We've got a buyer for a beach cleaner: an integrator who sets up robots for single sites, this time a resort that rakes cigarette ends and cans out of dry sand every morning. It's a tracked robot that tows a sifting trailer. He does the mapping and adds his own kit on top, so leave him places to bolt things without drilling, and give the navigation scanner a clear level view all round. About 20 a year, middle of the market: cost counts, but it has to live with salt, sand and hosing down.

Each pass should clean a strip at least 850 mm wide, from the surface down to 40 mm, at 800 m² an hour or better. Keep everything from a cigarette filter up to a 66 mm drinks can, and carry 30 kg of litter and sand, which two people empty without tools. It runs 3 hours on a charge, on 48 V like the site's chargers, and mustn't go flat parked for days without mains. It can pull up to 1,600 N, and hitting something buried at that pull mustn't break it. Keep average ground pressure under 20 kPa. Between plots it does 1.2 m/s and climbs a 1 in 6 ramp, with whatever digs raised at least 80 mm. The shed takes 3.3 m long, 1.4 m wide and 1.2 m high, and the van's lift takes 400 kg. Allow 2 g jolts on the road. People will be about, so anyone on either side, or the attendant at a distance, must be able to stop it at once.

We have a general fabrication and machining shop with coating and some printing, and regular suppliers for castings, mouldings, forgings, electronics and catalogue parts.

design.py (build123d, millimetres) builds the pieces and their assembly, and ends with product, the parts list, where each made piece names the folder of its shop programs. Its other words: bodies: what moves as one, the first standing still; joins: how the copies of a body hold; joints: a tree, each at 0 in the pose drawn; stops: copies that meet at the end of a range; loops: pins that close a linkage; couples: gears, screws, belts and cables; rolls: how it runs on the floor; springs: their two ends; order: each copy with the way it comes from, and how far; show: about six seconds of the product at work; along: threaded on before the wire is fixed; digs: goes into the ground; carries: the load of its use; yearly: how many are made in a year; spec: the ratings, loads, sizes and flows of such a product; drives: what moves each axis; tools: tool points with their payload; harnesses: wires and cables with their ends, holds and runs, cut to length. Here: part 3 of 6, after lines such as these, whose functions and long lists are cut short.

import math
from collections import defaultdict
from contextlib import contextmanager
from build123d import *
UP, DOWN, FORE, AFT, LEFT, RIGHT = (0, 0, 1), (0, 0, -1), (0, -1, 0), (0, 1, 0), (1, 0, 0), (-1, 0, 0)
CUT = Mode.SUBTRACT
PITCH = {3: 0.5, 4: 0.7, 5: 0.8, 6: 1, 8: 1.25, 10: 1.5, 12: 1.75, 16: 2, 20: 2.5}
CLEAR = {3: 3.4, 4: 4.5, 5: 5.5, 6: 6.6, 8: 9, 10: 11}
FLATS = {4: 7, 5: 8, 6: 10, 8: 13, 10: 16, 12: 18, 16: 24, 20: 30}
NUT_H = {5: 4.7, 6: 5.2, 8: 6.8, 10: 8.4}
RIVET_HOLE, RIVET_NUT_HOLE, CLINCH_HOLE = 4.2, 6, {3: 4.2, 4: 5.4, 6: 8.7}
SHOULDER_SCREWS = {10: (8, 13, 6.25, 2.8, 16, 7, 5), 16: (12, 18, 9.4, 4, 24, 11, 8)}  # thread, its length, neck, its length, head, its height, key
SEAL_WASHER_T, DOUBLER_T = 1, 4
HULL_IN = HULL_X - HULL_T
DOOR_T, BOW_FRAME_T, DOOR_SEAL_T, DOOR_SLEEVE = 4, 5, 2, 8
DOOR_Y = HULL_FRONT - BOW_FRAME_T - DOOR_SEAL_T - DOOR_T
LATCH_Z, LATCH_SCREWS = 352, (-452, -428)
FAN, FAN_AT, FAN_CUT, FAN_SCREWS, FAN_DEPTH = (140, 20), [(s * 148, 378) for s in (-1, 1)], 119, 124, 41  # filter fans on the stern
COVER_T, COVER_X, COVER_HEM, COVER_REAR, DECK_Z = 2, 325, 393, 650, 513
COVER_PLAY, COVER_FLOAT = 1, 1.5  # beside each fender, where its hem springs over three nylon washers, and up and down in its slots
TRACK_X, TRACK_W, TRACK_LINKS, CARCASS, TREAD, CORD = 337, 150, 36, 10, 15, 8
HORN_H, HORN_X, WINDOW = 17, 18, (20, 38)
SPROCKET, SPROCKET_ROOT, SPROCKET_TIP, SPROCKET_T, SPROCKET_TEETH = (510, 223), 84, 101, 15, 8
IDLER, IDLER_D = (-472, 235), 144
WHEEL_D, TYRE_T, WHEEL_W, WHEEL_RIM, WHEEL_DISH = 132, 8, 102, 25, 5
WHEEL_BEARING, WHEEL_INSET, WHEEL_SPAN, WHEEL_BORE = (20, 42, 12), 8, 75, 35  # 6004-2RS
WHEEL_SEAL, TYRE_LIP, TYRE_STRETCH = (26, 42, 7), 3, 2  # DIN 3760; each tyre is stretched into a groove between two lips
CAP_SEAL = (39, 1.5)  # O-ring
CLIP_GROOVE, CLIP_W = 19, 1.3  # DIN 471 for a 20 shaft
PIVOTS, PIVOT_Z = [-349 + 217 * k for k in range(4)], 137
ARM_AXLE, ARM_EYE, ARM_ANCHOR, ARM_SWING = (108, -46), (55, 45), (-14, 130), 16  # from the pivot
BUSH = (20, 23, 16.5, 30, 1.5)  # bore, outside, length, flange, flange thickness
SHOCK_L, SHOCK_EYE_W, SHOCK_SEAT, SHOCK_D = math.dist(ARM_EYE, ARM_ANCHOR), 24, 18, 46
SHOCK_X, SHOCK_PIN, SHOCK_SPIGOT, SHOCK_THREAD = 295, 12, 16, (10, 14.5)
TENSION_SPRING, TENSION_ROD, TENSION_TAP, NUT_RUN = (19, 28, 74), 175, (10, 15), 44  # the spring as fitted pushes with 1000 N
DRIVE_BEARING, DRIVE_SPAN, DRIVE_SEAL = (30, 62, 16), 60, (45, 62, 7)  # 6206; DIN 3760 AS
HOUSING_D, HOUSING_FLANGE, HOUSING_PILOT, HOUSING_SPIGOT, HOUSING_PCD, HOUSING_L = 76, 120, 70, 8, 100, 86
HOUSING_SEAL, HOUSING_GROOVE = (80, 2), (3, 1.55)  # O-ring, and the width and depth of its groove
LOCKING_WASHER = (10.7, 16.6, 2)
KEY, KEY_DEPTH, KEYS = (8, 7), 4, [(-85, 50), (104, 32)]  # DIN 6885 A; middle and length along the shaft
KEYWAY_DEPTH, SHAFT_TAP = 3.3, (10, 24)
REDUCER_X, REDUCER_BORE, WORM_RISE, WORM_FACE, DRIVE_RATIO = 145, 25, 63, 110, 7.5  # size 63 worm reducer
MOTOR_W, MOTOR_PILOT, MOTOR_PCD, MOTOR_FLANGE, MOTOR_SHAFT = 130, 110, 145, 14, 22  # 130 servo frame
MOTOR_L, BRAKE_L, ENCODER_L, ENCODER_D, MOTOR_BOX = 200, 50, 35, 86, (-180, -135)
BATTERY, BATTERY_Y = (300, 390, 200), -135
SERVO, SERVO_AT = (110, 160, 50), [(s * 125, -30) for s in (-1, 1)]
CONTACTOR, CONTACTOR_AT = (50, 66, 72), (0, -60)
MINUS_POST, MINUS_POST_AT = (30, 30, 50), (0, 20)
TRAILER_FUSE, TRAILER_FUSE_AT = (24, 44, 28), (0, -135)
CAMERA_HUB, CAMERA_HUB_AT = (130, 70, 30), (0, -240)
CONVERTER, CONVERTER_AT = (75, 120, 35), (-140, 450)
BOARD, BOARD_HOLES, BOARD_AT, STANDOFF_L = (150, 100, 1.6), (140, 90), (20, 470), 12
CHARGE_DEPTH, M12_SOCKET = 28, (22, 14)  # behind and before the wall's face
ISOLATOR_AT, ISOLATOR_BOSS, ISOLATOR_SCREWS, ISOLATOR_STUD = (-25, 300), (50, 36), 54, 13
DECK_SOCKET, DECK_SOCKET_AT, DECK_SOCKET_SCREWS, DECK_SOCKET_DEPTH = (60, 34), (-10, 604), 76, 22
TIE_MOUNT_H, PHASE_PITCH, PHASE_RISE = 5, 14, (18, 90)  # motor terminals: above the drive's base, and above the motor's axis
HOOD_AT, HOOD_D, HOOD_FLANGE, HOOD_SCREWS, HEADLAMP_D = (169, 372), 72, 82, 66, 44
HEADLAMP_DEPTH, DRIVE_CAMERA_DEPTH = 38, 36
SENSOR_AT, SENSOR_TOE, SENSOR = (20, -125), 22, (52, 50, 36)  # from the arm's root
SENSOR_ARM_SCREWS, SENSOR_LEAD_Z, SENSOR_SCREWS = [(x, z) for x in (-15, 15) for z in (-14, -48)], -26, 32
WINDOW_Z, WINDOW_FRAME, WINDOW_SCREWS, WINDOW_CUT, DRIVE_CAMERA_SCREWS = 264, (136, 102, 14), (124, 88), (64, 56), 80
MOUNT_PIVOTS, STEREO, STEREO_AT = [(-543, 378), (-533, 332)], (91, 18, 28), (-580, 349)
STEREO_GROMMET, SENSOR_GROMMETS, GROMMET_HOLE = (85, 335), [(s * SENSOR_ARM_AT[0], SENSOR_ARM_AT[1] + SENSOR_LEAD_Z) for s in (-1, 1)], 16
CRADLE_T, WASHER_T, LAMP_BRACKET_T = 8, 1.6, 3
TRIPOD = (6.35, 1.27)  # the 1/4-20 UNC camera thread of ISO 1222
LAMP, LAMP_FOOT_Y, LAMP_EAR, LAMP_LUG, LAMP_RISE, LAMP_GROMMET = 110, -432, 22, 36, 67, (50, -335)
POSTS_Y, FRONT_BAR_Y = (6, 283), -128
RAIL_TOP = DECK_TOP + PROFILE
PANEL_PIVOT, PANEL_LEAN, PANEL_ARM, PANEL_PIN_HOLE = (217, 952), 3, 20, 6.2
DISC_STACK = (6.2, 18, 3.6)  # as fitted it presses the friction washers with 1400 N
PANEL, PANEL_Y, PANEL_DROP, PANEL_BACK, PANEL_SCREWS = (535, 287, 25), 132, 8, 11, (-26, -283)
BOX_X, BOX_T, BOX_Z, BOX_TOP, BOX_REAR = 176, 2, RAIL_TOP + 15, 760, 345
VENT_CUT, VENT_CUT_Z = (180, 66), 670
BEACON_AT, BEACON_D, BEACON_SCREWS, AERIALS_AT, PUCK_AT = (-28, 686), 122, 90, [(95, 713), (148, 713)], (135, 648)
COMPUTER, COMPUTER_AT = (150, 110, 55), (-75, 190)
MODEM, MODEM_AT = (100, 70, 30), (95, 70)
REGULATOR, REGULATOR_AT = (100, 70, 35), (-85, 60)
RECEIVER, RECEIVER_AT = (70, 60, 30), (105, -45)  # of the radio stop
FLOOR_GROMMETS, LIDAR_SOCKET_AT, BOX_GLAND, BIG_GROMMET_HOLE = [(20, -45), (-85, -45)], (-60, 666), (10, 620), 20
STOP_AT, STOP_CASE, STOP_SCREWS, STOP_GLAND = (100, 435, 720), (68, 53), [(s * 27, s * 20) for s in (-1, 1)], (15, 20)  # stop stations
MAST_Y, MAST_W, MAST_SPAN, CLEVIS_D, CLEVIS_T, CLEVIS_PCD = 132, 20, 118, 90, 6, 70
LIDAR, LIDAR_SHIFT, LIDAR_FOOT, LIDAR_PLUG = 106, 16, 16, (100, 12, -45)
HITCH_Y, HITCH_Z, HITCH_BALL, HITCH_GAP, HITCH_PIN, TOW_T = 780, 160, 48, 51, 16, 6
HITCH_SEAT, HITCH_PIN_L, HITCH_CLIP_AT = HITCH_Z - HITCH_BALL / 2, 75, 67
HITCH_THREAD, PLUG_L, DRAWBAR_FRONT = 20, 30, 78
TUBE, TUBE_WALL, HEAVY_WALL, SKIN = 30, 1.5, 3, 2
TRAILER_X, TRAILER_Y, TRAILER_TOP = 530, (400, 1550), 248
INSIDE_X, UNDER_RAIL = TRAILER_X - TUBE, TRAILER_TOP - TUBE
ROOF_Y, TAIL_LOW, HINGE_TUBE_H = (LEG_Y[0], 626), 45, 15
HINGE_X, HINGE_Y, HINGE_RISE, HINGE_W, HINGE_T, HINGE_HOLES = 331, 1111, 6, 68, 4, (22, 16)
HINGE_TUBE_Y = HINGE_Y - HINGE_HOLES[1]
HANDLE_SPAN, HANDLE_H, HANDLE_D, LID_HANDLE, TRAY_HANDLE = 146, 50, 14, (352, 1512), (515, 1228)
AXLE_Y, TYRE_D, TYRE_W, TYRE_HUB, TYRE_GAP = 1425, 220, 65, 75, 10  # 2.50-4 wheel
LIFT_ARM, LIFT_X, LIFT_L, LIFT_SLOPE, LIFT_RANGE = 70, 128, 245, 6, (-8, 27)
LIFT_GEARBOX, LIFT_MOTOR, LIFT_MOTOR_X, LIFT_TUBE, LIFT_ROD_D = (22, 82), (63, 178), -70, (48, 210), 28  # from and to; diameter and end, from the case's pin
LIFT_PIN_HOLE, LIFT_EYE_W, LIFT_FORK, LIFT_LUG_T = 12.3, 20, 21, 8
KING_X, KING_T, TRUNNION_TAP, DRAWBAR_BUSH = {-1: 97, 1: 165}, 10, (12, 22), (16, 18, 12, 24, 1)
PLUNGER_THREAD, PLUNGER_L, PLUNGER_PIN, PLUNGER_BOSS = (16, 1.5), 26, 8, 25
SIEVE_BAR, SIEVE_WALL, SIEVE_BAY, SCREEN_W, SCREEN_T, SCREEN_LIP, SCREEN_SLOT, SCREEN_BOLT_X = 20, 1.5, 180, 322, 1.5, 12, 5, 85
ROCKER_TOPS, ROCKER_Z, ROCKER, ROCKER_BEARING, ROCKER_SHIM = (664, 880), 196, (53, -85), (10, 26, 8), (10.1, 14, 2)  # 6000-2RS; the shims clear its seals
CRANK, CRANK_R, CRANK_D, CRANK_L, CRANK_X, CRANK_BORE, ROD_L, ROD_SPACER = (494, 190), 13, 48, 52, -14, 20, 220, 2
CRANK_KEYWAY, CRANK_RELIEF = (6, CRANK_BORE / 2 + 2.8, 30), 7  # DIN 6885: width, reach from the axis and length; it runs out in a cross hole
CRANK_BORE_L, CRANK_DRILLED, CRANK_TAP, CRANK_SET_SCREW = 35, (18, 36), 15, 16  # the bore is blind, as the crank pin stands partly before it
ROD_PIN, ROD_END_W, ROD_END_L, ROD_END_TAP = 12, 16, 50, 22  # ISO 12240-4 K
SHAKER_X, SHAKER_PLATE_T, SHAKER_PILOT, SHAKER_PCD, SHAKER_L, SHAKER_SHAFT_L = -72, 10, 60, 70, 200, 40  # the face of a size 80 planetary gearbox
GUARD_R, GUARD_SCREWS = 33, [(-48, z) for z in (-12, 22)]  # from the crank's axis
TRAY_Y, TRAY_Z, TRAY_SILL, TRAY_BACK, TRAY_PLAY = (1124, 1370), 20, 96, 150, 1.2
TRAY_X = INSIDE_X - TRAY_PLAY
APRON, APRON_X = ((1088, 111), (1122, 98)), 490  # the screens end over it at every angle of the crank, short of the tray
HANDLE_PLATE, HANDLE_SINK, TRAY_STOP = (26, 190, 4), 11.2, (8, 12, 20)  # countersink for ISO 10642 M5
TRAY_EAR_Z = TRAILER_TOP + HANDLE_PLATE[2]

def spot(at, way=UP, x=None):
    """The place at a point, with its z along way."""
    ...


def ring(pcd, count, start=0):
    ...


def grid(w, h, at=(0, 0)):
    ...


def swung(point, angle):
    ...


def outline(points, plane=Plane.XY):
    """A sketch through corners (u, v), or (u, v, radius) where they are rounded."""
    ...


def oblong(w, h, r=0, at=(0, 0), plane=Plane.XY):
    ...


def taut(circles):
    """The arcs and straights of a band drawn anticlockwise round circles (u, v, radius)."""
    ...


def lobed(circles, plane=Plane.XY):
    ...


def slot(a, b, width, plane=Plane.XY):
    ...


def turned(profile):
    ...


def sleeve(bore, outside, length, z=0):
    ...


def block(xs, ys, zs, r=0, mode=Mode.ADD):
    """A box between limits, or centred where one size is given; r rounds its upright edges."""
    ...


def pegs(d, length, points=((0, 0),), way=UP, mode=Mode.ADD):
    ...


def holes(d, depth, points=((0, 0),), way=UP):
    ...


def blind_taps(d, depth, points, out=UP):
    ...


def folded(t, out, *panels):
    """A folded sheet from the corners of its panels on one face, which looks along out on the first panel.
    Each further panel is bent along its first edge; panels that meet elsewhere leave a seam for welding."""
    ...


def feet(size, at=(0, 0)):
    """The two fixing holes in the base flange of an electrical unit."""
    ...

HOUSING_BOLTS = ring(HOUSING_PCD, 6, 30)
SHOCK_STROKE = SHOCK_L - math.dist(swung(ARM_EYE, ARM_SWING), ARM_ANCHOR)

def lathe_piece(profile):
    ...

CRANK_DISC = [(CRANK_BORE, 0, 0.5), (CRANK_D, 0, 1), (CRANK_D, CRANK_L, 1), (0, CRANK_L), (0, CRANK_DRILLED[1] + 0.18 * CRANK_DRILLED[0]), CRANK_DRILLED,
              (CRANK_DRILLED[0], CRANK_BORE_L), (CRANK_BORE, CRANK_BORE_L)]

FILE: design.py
def make_shaker_plate():
    """Hangs under and between the roof tubes; its origin is on the crank's axis."""
    top, y0, y1 = UNDER_RAIL - CRANK[1], ROOF_Y[0] - TUBE / 2 - CRANK[0], ROOF_Y[1] + TUBE / 2 - CRANK[0]
    with BuildPart() as plate:
        extrude(outline([(y0, top), (y0, top - 20, 5), (-25, -40, 25), (25, -40, 25), (y1, top - 15, 5), (y1, top),
                         (y1 - TUBE, top), (y1 - TUBE, top + 24), (y0 + TUBE, top + 24), (y0 + TUBE, top)]), SHAKER_PLATE_T, UP)
        holes(SHAKER_PILOT + 0.4, SHAKER_PLATE_T)
        holes(CLEAR[6], SHAKER_PLATE_T, ring(SHAKER_PCD, 4, 45))
        holes(5, SHAKER_PLATE_T, GUARD_SCREWS)
    return plate.part


def make_crank_guard():
    """Keeps fingers and string in the mouth off the crank and the rod's eye; its foot lies on z = 0."""
    r, top, rear, toe, z = GUARD_R, TRAILER_TOP - CRANK[1] - 5, 58, GUARD_SCREWS[0][0] - 11, CRANK_X + 31 - SHAKER_X - SHAKER_PLATE_T
    with BuildPart() as guard:
        add(folded(SKIN, UP, [(*p, z) for p in ((-r, top), (-r, -r), (r, -r), (r, 12 - r), (rear, -12), (rear, top))],
                   [(-r, top, z), (-r, -r, z), (-r, -r, SKIN), (-r, top, SKIN)], [(-r, -r, z), (r, -r, z), (r, -r, SKIN), (-r, -r, SKIN)],
                   [(-r, top, SKIN), (-r, 4 - r, SKIN), (toe, 4 - r, SKIN), (toe, top, SKIN)]))
        holes(CLEAR[5], SKIN, GUARD_SCREWS)
    return guard.part


def make_crank():
    width, reach, length = CRANK_KEYWAY
    with BuildPart() as crank:
        revolve(turned(CRANK_DISC), Axis.Z)
        block((0, reach), width, (0, length), mode=CUT)
        holes(CRANK_RELIEF, CRANK_D / 2, [(CRANK_D / 2, 0, length + 1)], RIGHT)
        blind_taps(ROD_PIN, CRANK_TAP, [(-CRANK_R, 0, CRANK_L)])
        holes(6, CRANK_D / 2, [(0, CRANK_D / 2, CRANK_SET_SCREW)], FORE)
    return crank.part


def make_apron():
    """Leads litter from the screens into the tray; its ears hang from the hinge tube."""
    x, ((y0, z0), (y1, z1)), tube, under, top = APRON_X, APRON, HINGE_TUBE_Y + TUBE / 2, TRAILER_TOP - HINGE_TUBE_H, TRAILER_TOP - 2
    with BuildPart() as apron:
        add(folded(SKIN, (0, z0 - z1, y1 - y0), [(-x, y0, z0), (x, y0, z0), (x, y1, z1), (-x, y1, z1)], [(8 - x, y0, z0), (x - 8, y0, z0), (x - 8, y0 - 7, z0 - 18), (8 - x, y0 - 7, z0 - 18)],
                   *([(s * x, *p) for p in (*APRON, (y1, top), (tube, top), (tube, under), (y0, under))] for s in (-1, 1))))
    return apron.part

def make_litter_tray():
    x, (y0, y1), z, top = TRAY_X, TRAY_Y, TRAY_Z, TRAY_EAR_Z
    walls = [[(s * x, *p) for p in ((y0, z), (y1, z), (y1, TRAY_BACK), (y1, top), (y0, top), (y0, TRAY_SILL))] for s in (-1, 1)]
    ears = [[(s * x, y0, top), (s * x, y1, top), (s * TRAILER_X, y1, top), (s * TRAILER_X, y0, top)] for s in (-1, 1)]
    ends = [[(-x, y, z), (x, y, z), (x, y, h), (-x, y, h)] for y, h in ((y0, TRAY_SILL), (y1, TRAY_BACK))]
    with BuildPart() as tray:
        add(folded(SKIN, DOWN, [(-x, y0, z), (x, y0, z), (x, y1, z), (-x, y1, z)], *ends, *walls, *ears))
        with BuildSketch(Plane.XY.offset(z)):
            with Locations((0, (y0 + y1) / 2)), GridLocations(30, 110, 31, 2):
                Rectangle(SCREEN_SLOT, 85)
        extrude(amount=SKIN, mode=CUT)
        holes(CLEAR[5], SKIN, [(*p, top) for p in grid(2 * TRAY_HANDLE[0], HANDLE_SPAN, (0, TRAY_HANDLE[1]))])
    return tray.part


def make_handle_plate():
    """Lies under an ear of the tray, and rests on the top rail."""
    with BuildPart() as plate:
        block(*HANDLE_PLATE[:2], (0, HANDLE_PLATE[2]), 3)
        with Locations(*[(0, s * HANDLE_SPAN / 2, HANDLE_PLATE[2]) for s in (-1, 1)]):
            CounterSinkHole(CLEAR[5] / 2, HANDLE_SINK / 2, counter_sink_angle=90)
    return plate.part


def make_tray_stop():
    """Four of them guide the edges of the tray's end walls over its whole way out."""
    with BuildPart() as lug:
        block(*TRAY_STOP)
    return lug.part


# ---------------------------------------------------------------- standard parts

def hexagon(flats, z0, z1, mode=Mode.ADD):
    extrude(outline(ring(flats / math.cos(math.pi / 6), 6), Plane.XY.offset(z0)), z1 - z0, UP, mode=mode)


def shank(d, length):
    return [(0, -length), (d, -length, min(0.12 * d, 0.6)), (d, 0)]


def make_cap_screw(d, length):
    head, key = {3: (5.5, 2.5), 4: (7, 3), 5: (8.5, 4), 6: (10, 5), TRIPOD[0]: (9.5, 4.8), 8: (13, 6)}[d]
    with BuildPart() as screw:
        revolve(turned([*shank(d, length), (head, 0), (head, d, 0.08 * d), (0, d)]), Axis.Z)
        hexagon(key, 0.45 * d, d, CUT)
    return screw.part


def make_camera_screw():
    return make_cap_screw(TRIPOD[0], 15.9)


def make_button_screw(d, length):
    head, key = {3: (5.7, 2), 4: (7.6, 2.5), 5: (9.5, 3), 6: (10.5, 4), 8: (14, 5)}[d]
    with BuildPart() as screw:
        revolve(turned([*shank(d, length), (head, 0), (head, 0.08 * d), (0.9 * head, 0.22 * d), (0.45 * head, 0.55 * d), (0, 0.55 * d)]), Axis.Z)
        hexagon(key, 0.2 * d, d, CUT)
    return screw.part


def make_countersunk_screw(d, length):
    with BuildPart() as screw:
        revolve(turned([*shank(d, length)[:2], (d, -0.62 * d), (2.24 * d, 0), (0, 0)]), Axis.Z)
        hexagon(d - 2, -0.4 * d, 0, CUT)
    return screw.part


def make_hex_bolt(d, length):
    with BuildPart() as bolt:
        revolve(turned([*shank(d, length), (0, 0)]), Axis.Z)
        hexagon(FLATS[d], 0, {8: 5.3, 10: 6.4, 12: 7.5}[d])
    return bolt.part


def make_set_screw(d, length):
    with BuildPart() as screw:
        revolve(turned([*shank(d, length), (0, 0)]), Axis.Z)
        hexagon(d / 2, -d / 2, 0, CUT)
    return screw.part


def make_threaded_rod(d, length):
    return lathe_piece([*shank(d, length), (0, 0)])


def make_shoulder_screw(d, length):
    """ISO 7379: the shoulder stands on z = 0, the thread hangs below."""
    thread, reach, neck, undercut, head, high, key = SHOULDER_SCREWS[d]
    with BuildPart() as screw:
        revolve(turned([(0, -reach), (thread, -reach, 0.6), (thread, -undercut), (neck, -undercut), (neck, 0), (d, 0), (d, length), (head, length),
                        (head, length + high, 0.7), (0, length + high)]), Axis.Z)
        hexagon(key, length + 0.45 * high, length + high, CUT)
    return screw.part


def hex_nut(d, height):
    with BuildPart() as nut:
        hexagon(FLATS[d], 0, height)
        holes(d, height)
    return nut.part


def make_nut(d):
    return hex_nut(d, NUT_H[d])


def make_thin_nut(d):
    return hex_nut(d, d / 2)


def make_lock_nut(d):
    low, high = {4: (3.2, 5), 5: (4.7, 6.2), 6: (5.2, 7), 8: (6.8, 9.2), 10: (8.4, 11.4), 12: (10.8, 14.4), 16: (14.8, 19.6)}[d]
    with BuildPart() as nut:
        hexagon(FLATS[d], 0, low)
        pegs(0.88 * FLATS[d], high)
        holes(d, high)
    return nut.part


def make_knurled_nut(d):
    return lathe_piece([(d, 0), (2 * d, 0), (2 * d, 1.3 * d), (4 * d, 1.3 * d, 0.5), (4 * d, 2.3 * d, 0.5), (d, 2.3 * d)])


def make_clinch_nut(d):
    body, height = {4: (7.9, 2), 6: (11, 4)}[d]
    return lathe_piece([(d, -0.9), (CLINCH_HOLE[d], -0.9), (CLINCH_HOLE[d], 0), (body, 0), (body, height), (d, height)])


def plain_ring(bore, outside, length):
    with BuildPart() as part:
        revolve(sleeve(bore, outside, length), Axis.Z)
    return part.part


def make_standoff():
    return plain_ring(3, CLINCH_HOLE[3], STANDOFF_L)


def make_washer(d):
    return plain_ring(*{6: (6.4, 12, WASHER_T), 10: (10.5, 20, 2)}[d])


def make_bonded_seal(d):
    return plain_ring(d + 0.7, {6: 11, 8: 14}[d], SEAL_WASHER_T)


def make_locking_washer():
    return plain_ring(*LOCKING_WASHER)


def make_gasket_sleeve():
    return plain_ring(5.3, DOOR_SLEEVE, DOOR_SEAL_T)


def o_ring(bore, cord):
    with BuildPart() as seal:
        Torus((bore + cord) / 2, cord / 2)
    return seal.part


def make_cap_seal():
    return o_ring(*CAP_SEAL)


def make_housing_seal():
    return o_ring(*HOUSING_SEAL)


def make_filter_mat():
    with BuildPart() as mat:
        block(*VENT_CUT, (0, 10), 6)
    return mat.part


def make_friction_washer():
    return plain_ring(6.4, PANEL_ARM, WASHER_T)


def make_rod_spacer():
    return plain_ring(ROD_PIN + 0.2, 18, ROD_SPACER)


def make_cover_spacer():
    return plain_ring(6.4, 18, COVER_PLAY)


def make_hitch_pin():
    with BuildPart() as pin:
        revolve(turned([(0, -HITCH_PIN_L), (HITCH_PIN - 0.05, -HITCH_PIN_L, 3), (HITCH_PIN - 0.05, 0), (25, 0), (25, 4.5, 1.5), (0, 4.5)]), Axis.Z)
        holes(4, HITCH_PIN, [(-HITCH_PIN / 2, 0, -HITCH_CLIP_AT)], LEFT)
    return pin.part


def make_hitch_clip():
    """The straight leg bears on the wall of the pin's cross hole, and the waved leg on the pin."""
    leg = 0.3
    with BuildPart() as clip:
        with BuildLine():
            FilletPolyline((22, leg), (-42, leg), (-42, 20), (-11, 5), (0, 11), (11, 5), (22, 11), radius=4)
        with BuildSketch(Plane.YZ.offset(22)), Locations((leg, 0)):
            Circle(3.5 / 2)
        sweep()
    return clip.part


def blind_rivet(grip):
    """Drawn as set."""
    return lathe_piece([(0, -grip - 4), (4.3, -grip - 4), (5.8, -grip - 1.6), (5.8, -grip), (4, -grip), (4, 0), (8.4, 0), (8.4, 0.6), (4, 1.7), (2.4, 1.7), (2.4, 0.5), (0, 0.5)])


def make_rivet():
    return blind_rivet(SKIN + TUBE_WALL)


def make_lid_rivet():
    return blind_rivet(HINGE_T + SKIN)


def make_vent_rivet():
    return blind_rivet(TUBE_WALL)


def make_roof_rivet():
    return blind_rivet(HEAVY_WALL)


def make_rivet_nut():
    """Drawn as set, with its reduced head flush."""
    d, t = RIVET_NUT_HOLE, TUBE_WALL
    return lathe_piece([(0, -13), (d, -13), (d, -t - 1.5), (8, -t - 1.5), (8, -t), (d, -t), (d, 0), (4, 0), (4, -12), (0, -12)])


def make_rocker_shim():
    return plain_ring(*ROCKER_SHIM)


def make_disc_spring_stack():
    """Two nested pairs, back to back."""
    bore, outside, h = DISC_STACK
    return lathe_piece([(bore, 0), (outside, 0.2), (outside, h - 0.2), (bore, h), (bore, h / 2 + 0.2), (outside - 2, h / 2), (bore, h / 2 - 0.2)])


def make_tension_spring():
    return plain_ring(*TENSION_SPRING)


def make_plunger_body():
    """Its hexagon seats on z = 0."""
    with BuildPart() as body:
        pegs(PLUNGER_THREAD[0], PLUNGER_L, way=DOWN)
        hexagon(19, 0, 8)
        holes(PLUNGER_PIN + 0.02, PLUNGER_L + 8, [(0, 0, -PLUNGER_L)])
        holes(11, PLUNGER_PIN + 3, way=DOWN)
    return body.part


def make_plunger_pin():
    """Drawn latched; a spring inside the body keeps it so."""
    d, tip, collar = PLUNGER_PIN - 0.04, -PLUNGER_L - PLUNGER_PIN, -PLUNGER_PIN
    return lathe_piece([(0, tip), (d, tip, 0.5), (d, collar - 3), (10.8, collar - 3), (10.8, collar), (d, collar), (d, 8.3), (18, 8.3), (18, 26), (31, 29, 1), (31, 37, 2), (0, 37)])


def make_slot_nut():
    with BuildPart() as nut:
        extrude(outline([(-7, 0), (-7, -2.4), (-4.5, -5), (4.5, -5), (7, -2.4), (7, 0), (3.9, 0), (3.9, 1.2), (-3.9, 1.2), (-3.9, 0)], Plane.YZ), 9, both=True)
        holes(6, 7, [(0, 0, -5)])
    return nut.part


def make_circlip():
    with BuildPart() as clip:
        pegs(23.2, 1.2, [(0, 0.5)])
        block(11.6, (-13.3, -8), (0, 1.2), 1.5)
        holes(CLIP_GROOVE, 1.2)
        block(3.6, (-14, 0), (0, 1.2), mode=CUT)
    return clip.part


def parallel_key(w, h, length):
    with BuildPart() as key:
        extrude(slot(((w - length) / 2, 0), ((length - w) / 2, 0), w), h)
    return key.part


def make_reducer_key():
    return parallel_key(*KEY, KEYS[0][1])


def make_hub_key():
    return parallel_key(*KEY, KEYS[1][1])


def flanged_bush(bore, outside, length, flange, t):
    return lathe_piece([(bore + 0.05, t - length), (outside, t - length, 0.5), (outside, 0), (flange, 0), (flange, t), (bore + 0.05, t)])


def make_arm_bush():
    return flanged_bush(*BUSH)


def make_drawbar_bush():
    return flanged_bush(*DRAWBAR_BUSH)


def raceway(bore, outside, w):
    """Diameters of a sealed ball bearing's inner shoulder and of its track of balls, and the room beside the balls."""
    return round(bore + 0.32 * (outside - bore)), round(bore + 0.75 * (outside - bore)), w / 4


def inner_ring(bore, outside, w):
    shoulder, track, side = raceway(bore, outside, w)
    return lathe_piece([(bore, 0), (shoulder, 0), (shoulder, side), (track, side), (track, w - side), (shoulder, w - side), (shoulder, w), (bore, w)])


def outer_ring(bore, outside, w):
    lip, track, side = (size + play for size, play in zip(raceway(bore, outside, w), (0.2, 0.04, -0.02)))
    return lathe_piece([(outside, 0), (lip, 0), (lip, side), (track, side), (track, w - side), (lip, w - side), (lip, w), (outside, w)])


def make_wheel_bearing_inner():
    return inner_ring(*WHEEL_BEARING)


def make_wheel_bearing_outer():
    return outer_ring(*WHEEL_BEARING)


def make_drive_bearing_inner():
    return inner_ring(*DRIVE_BEARING)


def make_drive_bearing_outer():
    return outer_ring(*DRIVE_BEARING)


def make_rocker_bearing_inner():
    return inner_ring(*ROCKER_BEARING)


def make_rocker_bearing_outer():
    return outer_ring(*ROCKER_BEARING)


def lip_seal(d, outside, w):
    return lathe_piece([(d, 0.3), (d + 3, 0), (outside, 0, 0.5), (outside, w, 0.5), (outside - 5, w), (outside - 5, 2), (d + 5, 2), (d + 5, w - 0.5), (d, 5), (d + 3, 2), (d, 0.9)])


def make_shaft_seal():
    return lip_seal(*DRIVE_SEAL)


def make_wheel_seal():
    return lip_seal(*WHEEL_SEAL)


# Hole, bore and sheet; those in the box's floor are stopped with sealing putty once the leads are in
GROMMETS = {"Cover grommet": (GROMMET_HOLE, 5, COVER_T), "Plate grommet": (GROMMET_HOLE, 4.2, DOOR_T), "Box grommet": (BIG_GROMMET_HOLE, 15, BOX_T)}


def grommet(hole, bore, t):
    return lathe_piece([(bore, -t - 2), (hole + 3, -t - 2, 1), (hole + 3, -t), (hole, -t), (hole, 0), (hole + 4, 0), (hole + 4, 2, 1), (bore, 2)])


def make_cover_grommet():
    return grommet(*GROMMETS["Cover grommet"])


def make_plate_grommet():
    return grommet(*GROMMETS["Plate grommet"])


def make_box_grommet():
    return grommet(*GROMMETS["Box grommet"])


def make_rubber_mount():
    high = BOX_Z - RAIL_TOP
    return lathe_piece([*shank(6, 8), (25, 0), (25, high), (6, high), (6, high - 7), (0, high - 7)])


def make_tie_mount():
    with BuildPart() as mount:
        block(19, 19, (0, 1.5), 2)
        block(9, 9, (0, TIE_MOUNT_H))
        block(5.5, 9, (1.5, 3.5), mode=CUT)
    return mount.part


# ---------------------------------------------------------------- bought units: drive

SOCKET_SIZES = {"Mega-Fit 2x3": (19, 13.5, 11.5), "Mega-Fit 2x1": (13.5, 8, 11.5), "Micro-Fit 2x4": (13.5, 7.5, 6.5), "Micro-Fit 2x2": (7.5, 7.5, 6.5), "Micro-Fit 2x1": (7.5, 4.5, 6.5),
                "JST XH 3": (10.5, 6.5, 7), "Superseal 2": (14.5, 13.5, 12.5), "USB-A": (13, 5.5, 12), "USB-C": (9, 3.2, 7), "RJ45": (12.5, 11, 14), "SMA": (8.5, 8.5, 4.5, 4), "M8 4": (11.5, 11.5, 7, 5.5)}
SOCKETS = defaultdict(list)  # of each unit: place, width, height, depth and corner radius, as the wiring sets them


def sockets(unit):
    for place, w, h, depth, *r in SOCKETS[unit]:
        extrude(oblong(w, h, *r, plane=Plane(place)), depth, -Plane(place).z_dir, mode=CUT)
        extrude(oblong(w / 2, 0.8, plane=Plane(place).offset(-depth)), depth - 1, Plane(place).z_dir)  # contacts


def band(offset):
    wheels = [(*SPROCKET, SPROCKET_ROOT), (*IDLER, IDLER_D / 2), *((PIVOTS[k] + ARM_AXLE[0], PIVOT_Z + ARM_AXLE[1], WHEEL_D / 2) for k in (0, -1))]
    return [(y, z, r + offset) for y, z, r in wheels]


def make_track():
    def wedge(foot, top, z0, z1):
        return Solid.make_loft([Wire.make_polygon([(*p, z) for p in corners]) for corners, z in ((foot, z0), (top, z1))], ruled=True)

    def rectangle(x0, x1, half):
        return [(x0, -half), (x1, -half), (x1, half), (x0, half)]

    cord, edge, tip, root = Plane.YZ * Wire(taut(band(CORD))), TRACK_W / 2, CARCASS + TREAD - CORD, 3 - CORD
    first = cord.param_at_point((0, SPROCKET[0] + SPROCKET_ROOT + CORD, SPROCKET[1]))
    steps = [(first + k / (2 * TRACK_LINKS)) % 1 for k in range(2 * TRACK_LINKS)]
    stations = [spot(cord @ u, (cord % u).cross(Vector(LEFT)), LEFT) for u in steps]
    shoulder = wedge(rectangle(30, edge - 1, 20), rectangle(38, edge - 4, 11), root, tip)
    bar = wedge(rectangle(-33, 33, 14), rectangle(-26, 26, 7), root, tip - 3)
    horn = wedge(rectangle(-6, 6, 14), rectangle(-4, 4, 6), root, -CORD - HORN_H)
    window = Solid.make_box(*WINDOW, 24, Plane((-WINDOW[0] / 2, -WINDOW[1] / 2, -16)))
    with BuildPart() as track:
        extrude(lobed(band(CARCASS), Plane.YZ), edge, both=True)
        extrude(lobed(band(0), Plane.YZ), edge, both=True, mode=CUT)
        add([at * window for at in stations[::2]], mode=CUT)
        add([at * Rot(0, 0, 180 * k) * shoulder for k, at in enumerate(stations)])
        add([at * bar for at in stations[1::2]] + [at * Pos(s * HORN_X, 0) * horn for at in stations[1::2] for s in (-1, 1)])
        split(bisect_by=Plane.XY)  # the lugs flatten on the ground
    return track.part


def damper_eye(z):
    pegs(22, SHOCK_EYE_W - 0.2, [(0.1 - SHOCK_EYE_W / 2, 0, z)], LEFT)
    holes(SHOCK_PIN, SHOCK_EYE_W, [(-SHOCK_EYE_W / 2, 0, z)], LEFT)


def make_damper_body():
    mouth, seat = SHOCK_SEAT + SHOCK_STROKE, SHOCK_L - SHOCK_SEAT
    with BuildPart() as body:
        revolve(turned([(10.1, mouth), (26, mouth), (26, seat - 4), (31, seat - 4), (31, seat), (SHOCK_D, seat), (SHOCK_D, seat + 4), (16, seat + 6), (16, SHOCK_L - 4),
                        (0, SHOCK_L - 4), (0, seat - 5), (20, seat - 5), (20, mouth + 6), (10.1, mouth + 6)]), Axis.Z)
        damper_eye(SHOCK_L)
    return body.part


def make_damper_rod():
    piston = SHOCK_SEAT + SHOCK_STROKE + 6
    with BuildPart() as rod:
        revolve(turned([(0, 4), (16, 4), (16, SHOCK_SEAT - 6), (SHOCK_D, SHOCK_SEAT - 4), (SHOCK_D, SHOCK_SEAT), (10, SHOCK_SEAT), (10, piston), (19.9, piston), (19.9, piston + 12), (0, piston + 12)]), Axis.Z)
        damper_eye(0)
    return rod.part


def make_damper_spring():
    return plain_ring(SHOCK_D - 14, SHOCK_D, SHOCK_L - 2 * SHOCK_SEAT)


def make_reducer_case():
    """The output runs along x; the worm lies above it, with the motor's face toward -y."""
    worm = (0, -WORM_FACE, WORM_RISE)
    with BuildPart() as case:
        extrude(oblong(144, 160, 22, (0, 8), Plane.YZ), 50, both=True)
        pegs(78, WORM_FACE + 80, [worm], AFT)
        extrude(oblong(MOTOR_W, MOTOR_W, 10, (0, WORM_RISE), Plane.XZ.offset(WORM_FACE)), 16, AFT)
        holes(104, 44, [(-22, 0)], LEFT)
        holes(45.1, 100, [(-50, 0)], LEFT)
        holes(36.1, 172.2, [(0, 6.9 - WORM_FACE, WORM_RISE)], AFT)
        holes(30, 7, [worm], AFT)
        holes(MOTOR_PILOT + 0.05, 4, [worm], AFT)
        holes(8, 16, [(u, -WORM_FACE, WORM_RISE + v) for u, v in ring(MOTOR_PCD, 4, 45)], AFT)
    return case.part


def make_reducer_flange():
    """Its face on the hull's wall is z = 0."""
    back = REDUCER_X + 50 - HULL_IN
    with BuildPart() as flange:
        revolve(turned([(48, back), (84, back), (84, -18), (HOUSING_FLANGE, -18), (HOUSING_FLANGE, 0), (HOUSING_PILOT, 0), (HOUSING_PILOT, -18), (48, -18)]), Axis.Z)
        holes(8, 18, HOUSING_BOLTS, DOWN)
    return flange.part


def make_worm_wheel():
    with BuildPart() as wheel:
        revolve(turned([(REDUCER_BORE, -56), (45, -56), (45, -21.9), (64, -21.9), (97, -15), (97, 15), (64, 21.9), (45, 21.9), (45, 56), (REDUCER_BORE, 56)]), Axis.Z)
        block((0, REDUCER_BORE / 2 + KEYWAY_DEPTH), KEY[0], 112, mode=CUT)
    return wheel.part


def make_worm():
    with BuildPart() as worm:
        revolve(turned([(MOTOR_SHAFT, 7), (36, 7), (36, 66), (28, 70), (28, 155), (36, 159), (36, 179), (0, 179), (0, 60), (MOTOR_SHAFT, 60)]), Axis.Z)
        block((0, MOTOR_SHAFT / 2 + 2.8), 6, (7, 60), mode=CUT)
    return worm.part


def make_motor_stator():
    h, c = MOTOR_W / 2, 22
    with BuildPart() as stator:
        extrude(outline([swung(p, a) for a in (0, 90, 180, 270) for p in ((h, -c), (h, c))]), MOTOR_L, DOWN)
        block(MOTOR_W, MOTOR_W, (-MOTOR_FLANGE, 0), 10)
        pegs(MOTOR_PILOT, 3.5)
        block(96, (h, h + 50), MOTOR_BOX)  # terminal box
        holes(5.8, 14, [(k * PHASE_PITCH, PHASE_RISE[1], MOTOR_BOX[0]) for k in (-1, 0, 1)])
        sockets("Motor stator")
        holes(76, 170, [(0, 0, -185)])
        holes(25.1, MOTOR_L + 5, [(0, 0, -MOTOR_L)])
        holes(CLEAR[8], MOTOR_FLANGE, ring(MOTOR_PCD, 4, 45), DOWN)
    return stator.part


def make_motor_rotor():
    tail = -MOTOR_L - BRAKE_L - 20
    with BuildPart() as rotor:
        revolve(turned([(0, tail), (14, tail), (14, -MOTOR_L), (25, -MOTOR_L), (25, -184.9), (74, -175), (74, -25), (25, -15.1), (25, 6), (MOTOR_SHAFT, 6), (MOTOR_SHAFT, 57, 1), (0, 57)]), Axis.Z)
        block((0, MOTOR_SHAFT / 2 + 2.5), 6, (12, 52))
    return rotor.part


def make_motor_brake():
    return lathe_piece([(14.2, 0), (116, 0), (116, 14), (112, 14), (112, 18), (116, 18), (116, BRAKE_L, 3), (14.2, BRAKE_L)])


def make_motor_encoder():
    with BuildPart() as encoder:
        revolve(turned([(14.2, 0), (ENCODER_D, 0), (ENCODER_D, ENCODER_L, 5), (0, ENCODER_L), (0, 22), (14.2, 22)]), Axis.Z)
        sockets("Motor encoder")
    return encoder.part


def make_shaker_motor():
    with BuildPart() as motor:
        revolve(turned([(CRANK_BORE + 0.1, 3), (SHAKER_PILOT, 3), (SHAKER_PILOT, 0), (80, 0, 1), (80, -70), (76, -70), (76, -SHAKER_L, 4), (0, -SHAKER_L), (0, -30), (CRANK_BORE + 0.1, -30)]), Axis.Z)
        holes(6, 14, ring(SHAKER_PCD, 4, 45), DOWN)
    return motor.part


def make_shaker_shaft():
    end = SHAKER_SHAFT_L
    with BuildPart() as shaft:
        revolve(turned([(0, -30), (CRANK_BORE - 0.01, -30), (CRANK_BORE - 0.01, end, 0.5), (0, end)]), Axis.Z)
        block((0, CRANK_BORE / 2 + 2.5), CRANK_KEYWAY[0], (end - 32, end - 4))
    return shaft.part


def lift_pin_eye(z, toward):
    extrude(slot((0, z), (0, z + toward * 12), LIFT_ROD_D - 1, Plane.YZ), LIFT_EYE_W / 2, both=True)
    holes(LIFT_PIN_HOLE, LIFT_EYE_W, [(-LIFT_EYE_W / 2, 0, z)], LEFT)


LIFT_CHAMBER = (100, LIFT_TUBE[1] - 15)


def make_lift_case():
    """Its origin is the pin behind its gearbox; the rod runs out along z."""
    (floor, roof), (back, face), (tube, end), guide = LIFT_CHAMBER, LIFT_GEARBOX, LIFT_TUBE, LIFT_ROD_D + 0.1
    with BuildPart() as case:
        extrude(lobed([(0, 0, 32), (LIFT_MOTOR_X, 0, 34)], Plane.XY.offset(back)), face - back, UP)
        pegs(LIFT_MOTOR[0], LIFT_MOTOR[1] - face, [(LIFT_MOTOR_X, 0, face)])
        revolve(turned([(0, face), (tube, face), (tube, end, 1), (guide, end), (guide, roof), (40, roof), (40, floor), (0, floor)]), Axis.Z)
        lift_pin_eye(0, 1)
    return case.part


def make_lift_rod():
    low, high = (z - travel for z, travel in zip(LIFT_CHAMBER, LIFT_RANGE))
    with BuildPart() as rod:
        revolve(turned([(0, low), (39.9, low), (39.9, high), (LIFT_ROD_D, high), (LIFT_ROD_D, LIFT_L - 18), (0, LIFT_L - 18)]), Axis.Z)
        lift_pin_eye(LIFT_L, -1)
    return rod.part


def rod_end_eye(head, width):
    pegs(head, width, [(0, 0, -width / 2)])


def make_rod_end():
    """Female rod end: the bore runs along z, the shank along y."""
    with BuildPart() as end:
        rod_end_eye(32, 12)
        pegs(17.5, ROD_END_L - 13, [(0, 13)], AFT)
        holes(ROD_PIN, ROD_END_TAP, [(0, ROD_END_L)], FORE)
        Sphere(11.13, mode=CUT)
    return end.part


def make_rod_end_ball():
    with BuildPart() as ball:
        Sphere(11.1)
        block(30, 30, ROD_END_W, mode=Mode.INTERSECT)
        holes(ROD_PIN, ROD_END_W, [(0, 0, -ROD_END_W / 2)])
    return ball.part


def make_hitch_eye():
    with BuildPart() as eye:
        rod_end_eye(50, 18)
        pegs(HITCH_THREAD, DRAWBAR_FRONT - 20, [(0, 20)], AFT)
        Sphere(17.53, mode=CUT)
    return eye.part


def make_hitch_ball():
    end = HITCH_BALL / 2
    with BuildPart() as ball:
        Sphere(17.5)
        revolve(turned([(0, -end), (20, -end, 0.5), (20, end, 0.5), (0, end)]), Axis.Z)
        holes(HITCH_PIN, HITCH_BALL, [(0, 0, -end)])
    return ball.part


def make_trailer_rim():
    mid = TYRE_HUB / 2
    half = [(43, 15), (47, 15), (47, 1), (52, 1), (52, mid - 2), (95, mid - 2), (95, 11), (122, 11), (122, 13.5), (100, 13.5)]
    with BuildPart() as rim:
        revolve(turned(half + [(d, TYRE_HUB - z) for d, z in half[::-1]]), Axis.Z)
        pegs(13, 16, [(u, v, mid - 8) for u, v in ring(76, 4, 45)])
    return rim.part


def make_trailer_bearings():
    half = [(20, 0), (25, 0), (25, 1), (46.9, 1), (46.9, 15), (25, 15)]
    return lathe_piece(half + [(d, TYRE_HUB - z) for d, z in half[::-1]])


def make_trailer_tyre():
    r, wall = TYRE_D / 2, (TYRE_HUB - TYRE_W) / 2
    half = [(50, 13.5, 0), (61, 13.5, 0), (68, wall, 12), (r, wall, 20)]
    with BuildPart() as tyre:
        revolve(outline(half + [(u, TYRE_HUB - z, c) for u, z, c in half[::-1]], Plane.XZ), Axis.Z)
        for k in range(-2, 3):
            revolve(sleeve(TYRE_D - 7 - k * k, TYRE_D + 2, 3, TYRE_HUB / 2 - 1.5 + 10 * k), Axis.Z, mode=CUT)
    return tyre.part


def make_handle():
    x, top, r = HANDLE_SPAN / 2, HANDLE_H - HANDLE_D / 2, 18
    with BuildPart() as handle:
        with BuildLine(Plane.XZ):
            FilletPolyline((-x, 0), (-x, top), (x, top), (x, 0), radius=r)
        with BuildSketch(), Locations((-x, 0)):
            Circle(HANDLE_D / 2)
        sweep()
        holes(5, 14, [(-x, 0), (x, 0)])
    return handle.part


def hinge_leaf(way, knuckles):
    block(HINGE_W, (way * 6.5, way * 26), (0, HINGE_T), 3)
    for x0, x1 in knuckles:
        pegs(2 * HINGE_RISE - 1, x1 - x0, [(x0, 0, HINGE_RISE)], LEFT)
        block((x0, x1), (0, way * 8), (0.5, HINGE_T))
    holes(RIVET_HOLE, HINGE_T, [(s * HINGE_HOLES[0], way * HINGE_HOLES[1]) for s in (-1, 1)])


def make_fixed_leaf():
    with BuildPart() as leaf:
        hinge_leaf(-1, [(-30, -18.1), (-5.9, 5.9), (18.1, 30)])
        pegs(5, 60, [(-30, 0, HINGE_RISE)], LEFT)
    return leaf.part


def make_lid_leaf():
    with BuildPart() as leaf:
        hinge_leaf(1, [(-18, -6), (6, 18)])
        holes(5.1, 60, [(-30, 0, HINGE_RISE)], LEFT)
    return leaf.part


def make_latch_base():
    """Lies on the hull's side; x counts rearward from the front plate's face."""
    screws = [(y - DOOR_Y, 0) for y in LATCH_SCREWS]
    with BuildPart() as base:
        block((22, 66), 22, (0, 10))
        block((22, 66), 18, (2, 10), mode=CUT)
        holes(CLEAR[4], 2, screws)
    return base.part


def make_latch_lever():
    with BuildPart() as lever:
        block((18, 72), 26, (3, 12), 2)
        block((18, 72), 22, (0, 10), mode=CUT)
        extrude(outline([(-2, -5), (0, -5), (0, 10), (24, 10), (24, 12), (-2, 12, 3)], Plane.XZ), 9, both=True)
        holes(9, 12, [(y - DOOR_Y, 0) for y in LATCH_SCREWS])
    return lever.part


# ---------------------------------------------------------------- bought units: electrics

def unit_case(size, fins=0):
    """A case on a base flange with two fixing holes; fins are grooves down its sides."""
    w, length, h = size
    block(w, length, (0, h), 3)
    block(w + 22, min(length - 6, 40), (0, 3), 3)
    holes(CLEAR[4], 3, feet(size))
    for k in range(fins):
        for s in (-1, 1):
            block((s * (w / 2 - 4), s * w / 2), length, (8 + 7 * k, 11 + 7 * k), mode=CUT)


def studs(points, z):
    pegs(15, STUD_SEAT, [(*p, z) for p in points])
    pegs(6, 20, [(*p, z) for p in points])


SERVO_STUD, CONTACTOR_STUD, BATTERY_STUD, STUD_SEAT = 50, 20, 18, 4
BATTERY_REAR, BATTERY_POST = BATTERY_Y + BATTERY[1] / 2, (40, 150)


def make_battery():
    with BuildPart() as battery:
        block(*BATTERY[:2], (0, BATTERY[2]))
        chamfer(battery.edges().filter_by(Axis.Y), 3)
        block((BATTERY_POST[0] - 15, BATTERY_POST[0] + 15), (0, BATTERY[1] / 2 + 30), (BATTERY_POST[1] - 24, BATTERY_POST[1] - 4))
        studs([(BATTERY_POST[0], BATTERY[1] / 2 + BATTERY_STUD)], BATTERY_POST[1] - STUD_SEAT)
        holes(8, 16, [(-BATTERY_POST[0], BATTERY[1] / 2, BATTERY_POST[1] - 45)], FORE)
        sockets("Battery")
    return battery.part


def make_main_fuse():
    """Bolts straight to the battery's plus pole; its origin is that pole."""
    with BuildPart() as fuse:
        block(24, (0, 4), (-12, 25))
        block(26, (0, 30), (21, 41))
        studs([(0, BATTERY_STUD)], 41)
        holes(CLEAR[8], 4, way=AFT)
    return fuse.part


def make_servo_drive():
    with BuildPart() as drive:
        unit_case(SERVO, 5)
        studs([(0, s * SERVO_STUD) for s in (-1, 1)], SERVO[2])
        holes(5.8, 14, [(k * PHASE_PITCH, SERVO[1] / 2, PHASE_RISE[0]) for k in (-1, 0, 1)], FORE)
        sockets("Servo drive")
    return drive.part


def make_contactor():
    with BuildPart() as contactor:
        unit_case(CONTACTOR)
        studs([(0, s * CONTACTOR_STUD) for s in (-1, 1)], CONTACTOR[2])
        sockets("Contactor")
    return contactor.part


def make_minus_post():
    with BuildPart() as post:
        unit_case(MINUS_POST)
        studs([(0, 0)], MINUS_POST[2])
    return post.part


def cased_unit(name, size, fins=0):
    with BuildPart() as unit:
        unit_case(size, fins)
        sockets(name)
    return unit.part


def make_trailer_fuse():
    return cased_unit("Trailer fuse", TRAILER_FUSE)


def make_stop_receiver():
    return cased_unit("Stop receiver", RECEIVER)


def make_filter_fan():
    """Its louvred filter lies on z = 0, with the fan behind; y is up."""
    w, deep = FAN
    with BuildPart() as fan:
        block(w, w, (0, deep), 6)
        pegs(FAN_CUT - 1, FAN_DEPTH, way=DOWN)
        revolve(sleeve(44, FAN_CUT - 9, FAN_DEPTH + 8, -FAN_DEPTH), Axis.Z, mode=CUT)
        block(FAN_CUT - 5, 8, (-FAN_DEPTH, 4 - FAN_DEPTH))
        for k in range(-5, 6):
            block(104, (10 * k - 3, 10 * k + 3), (8, deep), mode=CUT)
        holes(CLEAR[4], deep, grid(FAN_SCREWS, FAN_SCREWS))
        holes(9, deep, [(*p, 6) for p in grid(FAN_SCREWS, FAN_SCREWS)])
    return fan.part


def make_camera_hub():
    return cased_unit("Camera hub", CAMERA_HUB)


def make_converter():
    return cased_unit("Converter", CONVERTER, 3)


def make_computer():
    return cased_unit("Computer", COMPUTER, 6)


def make_modem():
    return cased_unit("Modem", MODEM)


def make_solar_regulator():
    return cased_unit("Solar regulator", REGULATOR, 3)

def panel_barrel(behind):
    """An M22 x 1.5 barrel for a 22.3 panel hole, under a collar on z = 0."""
    return [(0, -behind), (22, -behind, 1), (22, 0), (29.5, 0)]


def make_panel_nut():
    with BuildPart() as nut:
        hexagon(27, 0, 6)
        holes(22, 6)
    return nut.part


def make_stop_switch():
    """A stop station: its back lies on z = 0, and its gland points to -x."""
    w, h = STOP_CASE
    with BuildPart() as station:
        block(w, w, (0, h), 6)
        revolve(turned([(18.2, h), (29.5, h), (29.5, h + 11, 1), (18.2, h + 11)]), Axis.Z)
        pegs(20, 2, [(0, 0, h)])
        pegs(20, STOP_GLAND[1], [(-w / 2, 0, STOP_GLAND[0])], RIGHT)
        holes(4, 8, STOP_SCREWS)
    return station.part


def make_stop_button():
    return lathe_piece([(0, 7), (18, 7), (18, 20), (40, 20, 1.5), (40, 37, 7), (0, 39)])


def make_isolator():
    studs_at = [(s * ISOLATOR_STUD, 0, -ISOLATOR_BOSS[1]) for s in (-1, 1)]
    with BuildPart() as switch:
        block(68, 68, (0, 6), 7)
        pegs(56, 14)
        pegs(*ISOLATOR_BOSS, way=DOWN)
        pegs(15, STUD_SEAT, studs_at, DOWN)
        pegs(6, 18, studs_at, DOWN)
        holes(12.1, 10, [(0, 0, 4)])
        holes(18.1, 4.1, [(0, 0, 4)])  # for the knob's collar
        holes(CLEAR[4], 6, grid(ISOLATOR_SCREWS, ISOLATOR_SCREWS))
    return switch.part


def make_isolator_knob():
    with BuildPart() as knob:
        revolve(turned([(0, 4), (18, 4), (18, 8), (12, 8), (12, 14.5), (42, 14.5), (42, 20, 1), (0, 20)]), Axis.Z)
        block(10, 46, (16, 36), 4)
    return knob.part


def make_charge_socket():
    return lathe_piece([*panel_barrel(CHARGE_DEPTH), (29.5, 6), (27, 6), (27, 22, 2), (0, 22)])


def m12_socket(nose):
    behind, proud = M12_SOCKET
    return lathe_piece([*panel_barrel(behind), (29.5, 4), (nose, 4), (nose, proud, 1), (0, proud)])


def make_trailer_socket():
    return m12_socket(18)


def make_lidar_socket():
    return m12_socket(15)


def make_deck_socket():
    with BuildPart() as socket:
        block(*DECK_SOCKET, (-DECK_SOCKET_DEPTH, 20), 3)
        block(DECK_SOCKET_SCREWS + 12, DECK_SOCKET[1] + 8, (0, 4), 4)
        holes(CLEAR[4], 4, [(s * DECK_SOCKET_SCREWS / 2, 0) for s in (-1, 1)])
        holes(5, 12, [(0, 0, 20)], DOWN)
    return socket.part


DECK_PLUG, DECK_PLUG_LIFT, DECK_PLUG_GLAND, GLAND_L = (104, 56, 76), 10, 26, 40


def gland_body():
    hexagon(33, 0, 7)
    revolve(turned([(0, 7), (28, 7), (28, 12), (35, 12, 1), (35, GLAND_L, 5), (0, GLAND_L)]), Axis.Z)


def make_box_gland():
    with BuildPart() as gland:
        gland_body()
        pegs(25, 11, way=DOWN)
        holes(21.5, GLAND_L + 11, [(0, 0, -11)])
    return gland.part


def make_gland_nut():
    with BuildPart() as nut:
        hexagon(32, 0, 6)
        holes(25, 6)
    return nut.part


def make_deck_plug():
    with BuildPart() as gland:
        gland_body()
    with BuildPart() as plug:
        block(*DECK_PLUG[:2], (0, DECK_PLUG[2]), 8)
        fillet(plug.edges().group_by(Axis.Z)[-1], 6)
        add(spot((-DECK_PLUG[0] / 2, 0, DECK_PLUG_GLAND), RIGHT) * gland.part)
        block(DECK_SOCKET[0] + 0.4, DECK_SOCKET[1] + 0.4, (0, 20 - DECK_PLUG_LIFT), 3, CUT)
        holes(CLEAR[5], DECK_PLUG[2])
        holes(10, DECK_PLUG[2], [(0, 0, 40)])
    return plug.part


def make_headlamp():
    d = HEADLAMP_D
    with BuildPart() as lamp:
        revolve(turned([(0, -HEADLAMP_DEPTH), (d, -HEADLAMP_DEPTH, 4), (d, 0), (d + 10, 0), (d + 10, 2), (d, 2), (d, 10, 3), (0, 12)]), Axis.Z)
        sockets("Headlamp")
    return lamp.part


def make_sensor_head():
    w, length, h = SENSOR
    with BuildPart() as head:
        block(w, length, (-h, 0), 4)
        block(28, (-length / 2, 1 - length / 2), (-27, -9), mode=CUT)  # window of the pilot lights
        for s in (-1, 1):
            for y in (2, 7, 12):
                block((s * (w / 2 - 1), s * w / 2), (y, y + 2), (-h, -10), mode=CUT)
        holes(3, 8, [(s * SENSOR_SCREWS / 2, 0) for s in (-1, 1)], DOWN)
        sockets("Sensor head")
    return head.part


def make_sensor_lens():
    return lathe_piece([(0, 0), (44, 0), (36, 46, 1), (30, 46), (30, 42), (0, 42)])


def make_driving_camera():
    """Its flange lies behind the front plate at z = 0."""
    with BuildPart() as camera:
        block(WINDOW_CUT[0] - 1, WINDOW_CUT[1] - 1, (-DRIVE_CAMERA_DEPTH, DOOR_T + 1), 4)
        block(DRIVE_CAMERA_SCREWS + 14, WINDOW_CUT[1] + 10, (-8, 0), 4)
        revolve(turned([(0, 0), (50, 0), (50, 11, 1.5), (38, 11), (34, 8), (20, 10), (0, 11)]), Axis.Z)
        holes(4, 8, [(s * DRIVE_CAMERA_SCREWS / 2, 0) for s in (-1, 1)], DOWN)
        sockets("Driving camera")
    return camera.part


def make_stereo_camera():
    w, deep, h = STEREO
    with BuildPart() as camera:
        extrude(oblong(w, h, 10, (0, h / 2), Plane.XZ), deep / 2, both=True)
        for d, xs in ((15, (-30, 30)), (9, (0, 13))):
            holes(d, 2, [(x, -deep / 2, h / 2) for x in xs], AFT)
            pegs(d / 2, 1.5, [(x, 2 - deep / 2, h / 2) for x in xs], FORE)
        holes(TRIPOD[0], 8)
        sockets("Stereo camera")
    return camera.part


LAMP_FACE, LAMP_DEPTH = -14, 26


def lamp_plane(y):
    return Plane(spot((0, y, LAMP_RISE), FORE))


def make_work_lamp():
    """Its origin is the tilting bolt."""
    with BuildPart() as lamp:
        extrude(oblong(LAMP, LAMP, 14, plane=lamp_plane(LAMP_FACE)), LAMP_DEPTH, AFT)
        for k in range(-4, 5):
            block(LAMP - 14 - k * k, (10, 30 - k * k * 0.6), (LAMP_RISE + 11 * k - 2, LAMP_RISE + 11 * k + 2))
        extrude(lobed([(0, 0, 9), (0, 16, 10)], Plane.YZ), LAMP_LUG / 2, both=True)
        extrude(oblong(LAMP - 12, LAMP - 12, 9, plane=lamp_plane(LAMP_FACE)), 10, AFT, mode=CUT)
        holes(CLEAR[6], LAMP_LUG, [(-LAMP_LUG / 2, 0)], LEFT)
    return lamp.part


def make_work_lamp_optic():
    with BuildPart() as optic:
        extrude(oblong(LAMP - 12, LAMP - 12, 9, plane=lamp_plane(LAMP_FACE + 1)), 9, AFT)
        with Locations(lamp_plane(LAMP_FACE + 1)), GridLocations(22.5, 22.5, 4, 4):
            Cone(3, 10.5, 7, align=(Align.CENTER, Align.CENTER, Align.MAX), mode=CUT)
    return optic.part


def make_beacon_base():
    with BuildPart() as base:
        revolve(turned([(0, 0), (BEACON_D, 0), (BEACON_D, 10, 3), (104, 12), (100, 30, 2), (0, 30)]), Axis.Z)
        holes(5, 10, [(s * BEACON_SCREWS / 2, 0) for s in (-1, 1)])
    return base.part


def make_beacon_lens():
    ribs = [p for k in range(5) for p in ((94 - k, 36 + 8 * k), (91 - k, 40 + 8 * k))]
    return lathe_piece([(0, 30), (94, 30), *ribs, (88, 84, 5), (28, 86), (28, 85), (0, 85)])


def make_aerial():
    return lathe_piece([(0, -10), (5, -10), (5, 0), (29, 0), (29, 7, 2), (14, 14), (10, 45), (6, 48), (5, 88, 1), (0, 88)])


def make_satellite_aerial():
    with BuildPart() as puck:
        block(38, 44, (0, 15), 7)
        fillet(puck.edges().group_by(Axis.Z)[-1], 3)
        pegs(5, 10, way=DOWN)
    return puck.part


def make_lidar_base():
    """Its origin is the middle of its mounting foot."""
    with BuildPart() as base:
        pegs(CLEVIS_D - 6, LIDAR_FOOT)
        extrude(oblong(LIDAR - 2, LIDAR - 2, 18, (0, LIDAR_SHIFT), Plane.XY.offset(LIDAR_FOOT)), 5)
        holes(5, 12, ring(CLEVIS_PCD, 4, 45))
    return base.part


def make_lidar_collar():
    with BuildPart() as collar:
        block(LIDAR, LIDAR, (5, 18), 18)
    return collar.part


def make_lidar_housing():
    with BuildPart() as housing:
        block(LIDAR, LIDAR, (18, 36), 18)
        loft([oblong(w, w, 18, plane=Plane.XY.offset(z)) for w, z in ((LIDAR - 2, 36), (LIDAR - 10, 56))])
        pegs(7, 1.5, [(*p, 56) for p in grid(72, 72)])  # screw heads
        pegs(9, 1, [(x, -LIDAR / 2, 27) for x in (16, 29)], FORE)  # keys
    return housing.part


def make_lidar_window():
    return lathe_piece([(0, 56), (74, 56), (68, 104), (0, 104)])


def make_lidar_cap():
    return lathe_piece([(0, 104), (84, 104, 1), (84, 109), (62, 115), (0, 116)])


def make_lidar_plug():
    """The scanner's pigtail, which bends down into its plug."""
    y, z, low = LIDAR_PLUG
    with BuildPart() as plug:
        with BuildLine(Plane.YZ):
            FilletPolyline((LIDAR / 2, z), (y, z), (y, low), radius=14)
        with BuildSketch(Plane.XY.offset(low)), Locations((0, y)):
            Circle(5)
        sweep()
        pegs(20, 40, [(0, y, low)])
    return plug.part


PANEL_HOLES = [(y - PANEL_Y, z + PANEL_DROP + PANEL[1] / 2) for y in POSTS_Y for z in PANEL_SCREWS]
PANEL_HOLES += [(-u, v) for u, v in PANEL_HOLES]
PANEL_BOX = (60, 40, 95)  # junction box: width, height and place above the middle


def make_panel_frame():
    """The back lies on z = 0; y is up."""
    w, h, t = PANEL
    with BuildPart() as frame:
        block(w, h, (0, t), 1)
        block(w - 24, h - 24, (t - 6, t), mode=CUT)
        block(w - 4, h - 4, (6, t - 7), mode=CUT)
        block(w - 44, h - 50, (0, t), mode=CUT)
        holes(4, 6, PANEL_HOLES)  # rivet nuts in the frame's flange
    return frame.part


def make_panel_laminate():
    w, h, t = PANEL
    with BuildPart() as laminate:
        block(w - 24, h - 24, (t - 6, t - 2))
        extrude(oblong(*PANEL_BOX[:2], 3, (0, PANEL_BOX[2]), Plane.XY.offset(t - 6)), 16, DOWN)
    return laminate.part


def make_panel_busbar():
    with BuildPart() as ribbon:
        block(PANEL[0] - 40, 1.6, (0, 0.3))
    return ribbon.part


# ---------------------------------------------------------------- parts list

S235, S355, C45, STAINLESS = "mild steel S235", "structural steel S355", "steel C45", "stainless steel 304"
SHEET_AL, BAR_AL, PROFILE_AL = "aluminium 5052-H32", "aluminium 6061-T6", "aluminium 6063-T6"
WHITE, BLACK = "white paint", "black paint"
MADE = {
    (S235, WHITE): ["Left hull side", "Right hull side", "Belly", "Bow deck", "Bow frame", "Front plate", "Left fender", "Right fender", "Ledge", "Stern beam", "Strap pad", "Battery chock",
                    "Left top rail", "Right top rail", "Frame leg", "Tail leg", "Cross tube", "Hinge tube", "Sill", "Tube cap", "Lift lug",
                    "Shelf", "Blade guide", "Rocker lug", "Shaker plate", "Crank guard", "Apron", "Tray stop"],
    (S355, WHITE): ["Roof tube", "Axle post", "Stub axle", "Skid"],
    (S235, BLACK): ["Skirt stay", "Skirt tab", "Battery strap", "King post", "Lift plate"],
    (S355, BLACK): ["Track frame", "Fork rib", "Nose spacer", "Anchor pin", "Damper pin", "Tension lug", "Swing arm", "Pivot boss", "Wheel axle", "Idler block",
                    "Tow plate", "Tow cheek", "Yaw stop", "Drawbar", "Drawbar plug", "Drawbar trunnion", "Lift horn"],
    ("wear steel 450 HB", BLACK): ["Sprocket"],
    (C45, "zinc steel"): ["Drive shaft", "Sprocket hub", "Bearing spacer", "Roller axle", "Spring seat", "Crank"],
    (C45, "chrome"): ["Pivot pin"],
    (STAINLESS, "stainless steel"): ["Hub washer", "Lamp bracket", "Blade", "Blade beam", "Plunger boss", "Sieve side", "Sieve boss", "Sieve bar", "Sieve bridge", "Sieve lug",
                                     "Screen", "Riffle", "Rocker"],
    (SHEET_AL, WHITE): ["Cover", "Deck plate", "Skirt", "Box tray", "Box hood", "Stop bracket", "Trailer side", "Trailer top", "Trailer lid", "Tail plate", "Litter tray", "Handle plate"],
    (SHEET_AL, "aluminium"): ["Drive plate", "Control plate", "Tee plate", "Panel post", "Mast doubler", "Lamp doubler"],
    (SHEET_AL, BLACK): ["Vent plate", "Mount link"],
    (BAR_AL, BLACK): ["Upright", "Road wheel", "Idler", "Carrier roller", "Drive housing", "Mast clevis"],
    (PROFILE_AL, "aluminium"): ["Deck rail", "Cross bar", "Panel arm"],
    (PROFILE_AL, BLACK): ["Mast"],
    ("acetal (POM)", "black plastic"): ["Hub cap"],
    ("PA12", "white plastic"): ["Lamp hood", "Camera bezel"],
    ("PA12", "black plastic"): ["Left sensor arm", "Right sensor arm", "Mount base", "Camera cradle"],
    ("rubber NR", "black rubber"): ["Road tyre"],
    ("foam", "black rubber"): ["Deck gasket", "Cross gasket", "Bow gasket", "Box side gasket", "Box cross gasket", "Battery pad"],
    ("FR4", "green plastic"): ["Controller board"],
}
PIECES = {name: {"folder": name.lower().replace(" ", "_"), "material": material, "finish": finish} for (material, finish), names in MADE.items() for name in names}
STANDARDS = {"Cap screw": "ISO4762", "Button screw": "ISO7380", "Countersunk screw": "ISO10642", "Hex bolt": "ISO4017", "Set screw": "ISO4026", "Threaded rod": "ROD",
             "Nut": "ISO4032", "Thin nut": "ISO4035", "Lock nut": "ISO10511", "Knurled nut": "DIN466", "Clinch nut": "CLINCH", "Washer": "ISO7089"}


def threads(d, depth, points=((0, 0),), way=UP, male=False, pitch=None):
    return [{"male": male, "d": d, "pitch": pitch or PITCH[d], "from": tuple(Vector(p)), "to": tuple(Vector(p) + Vector(way) * depth)} for p in points]
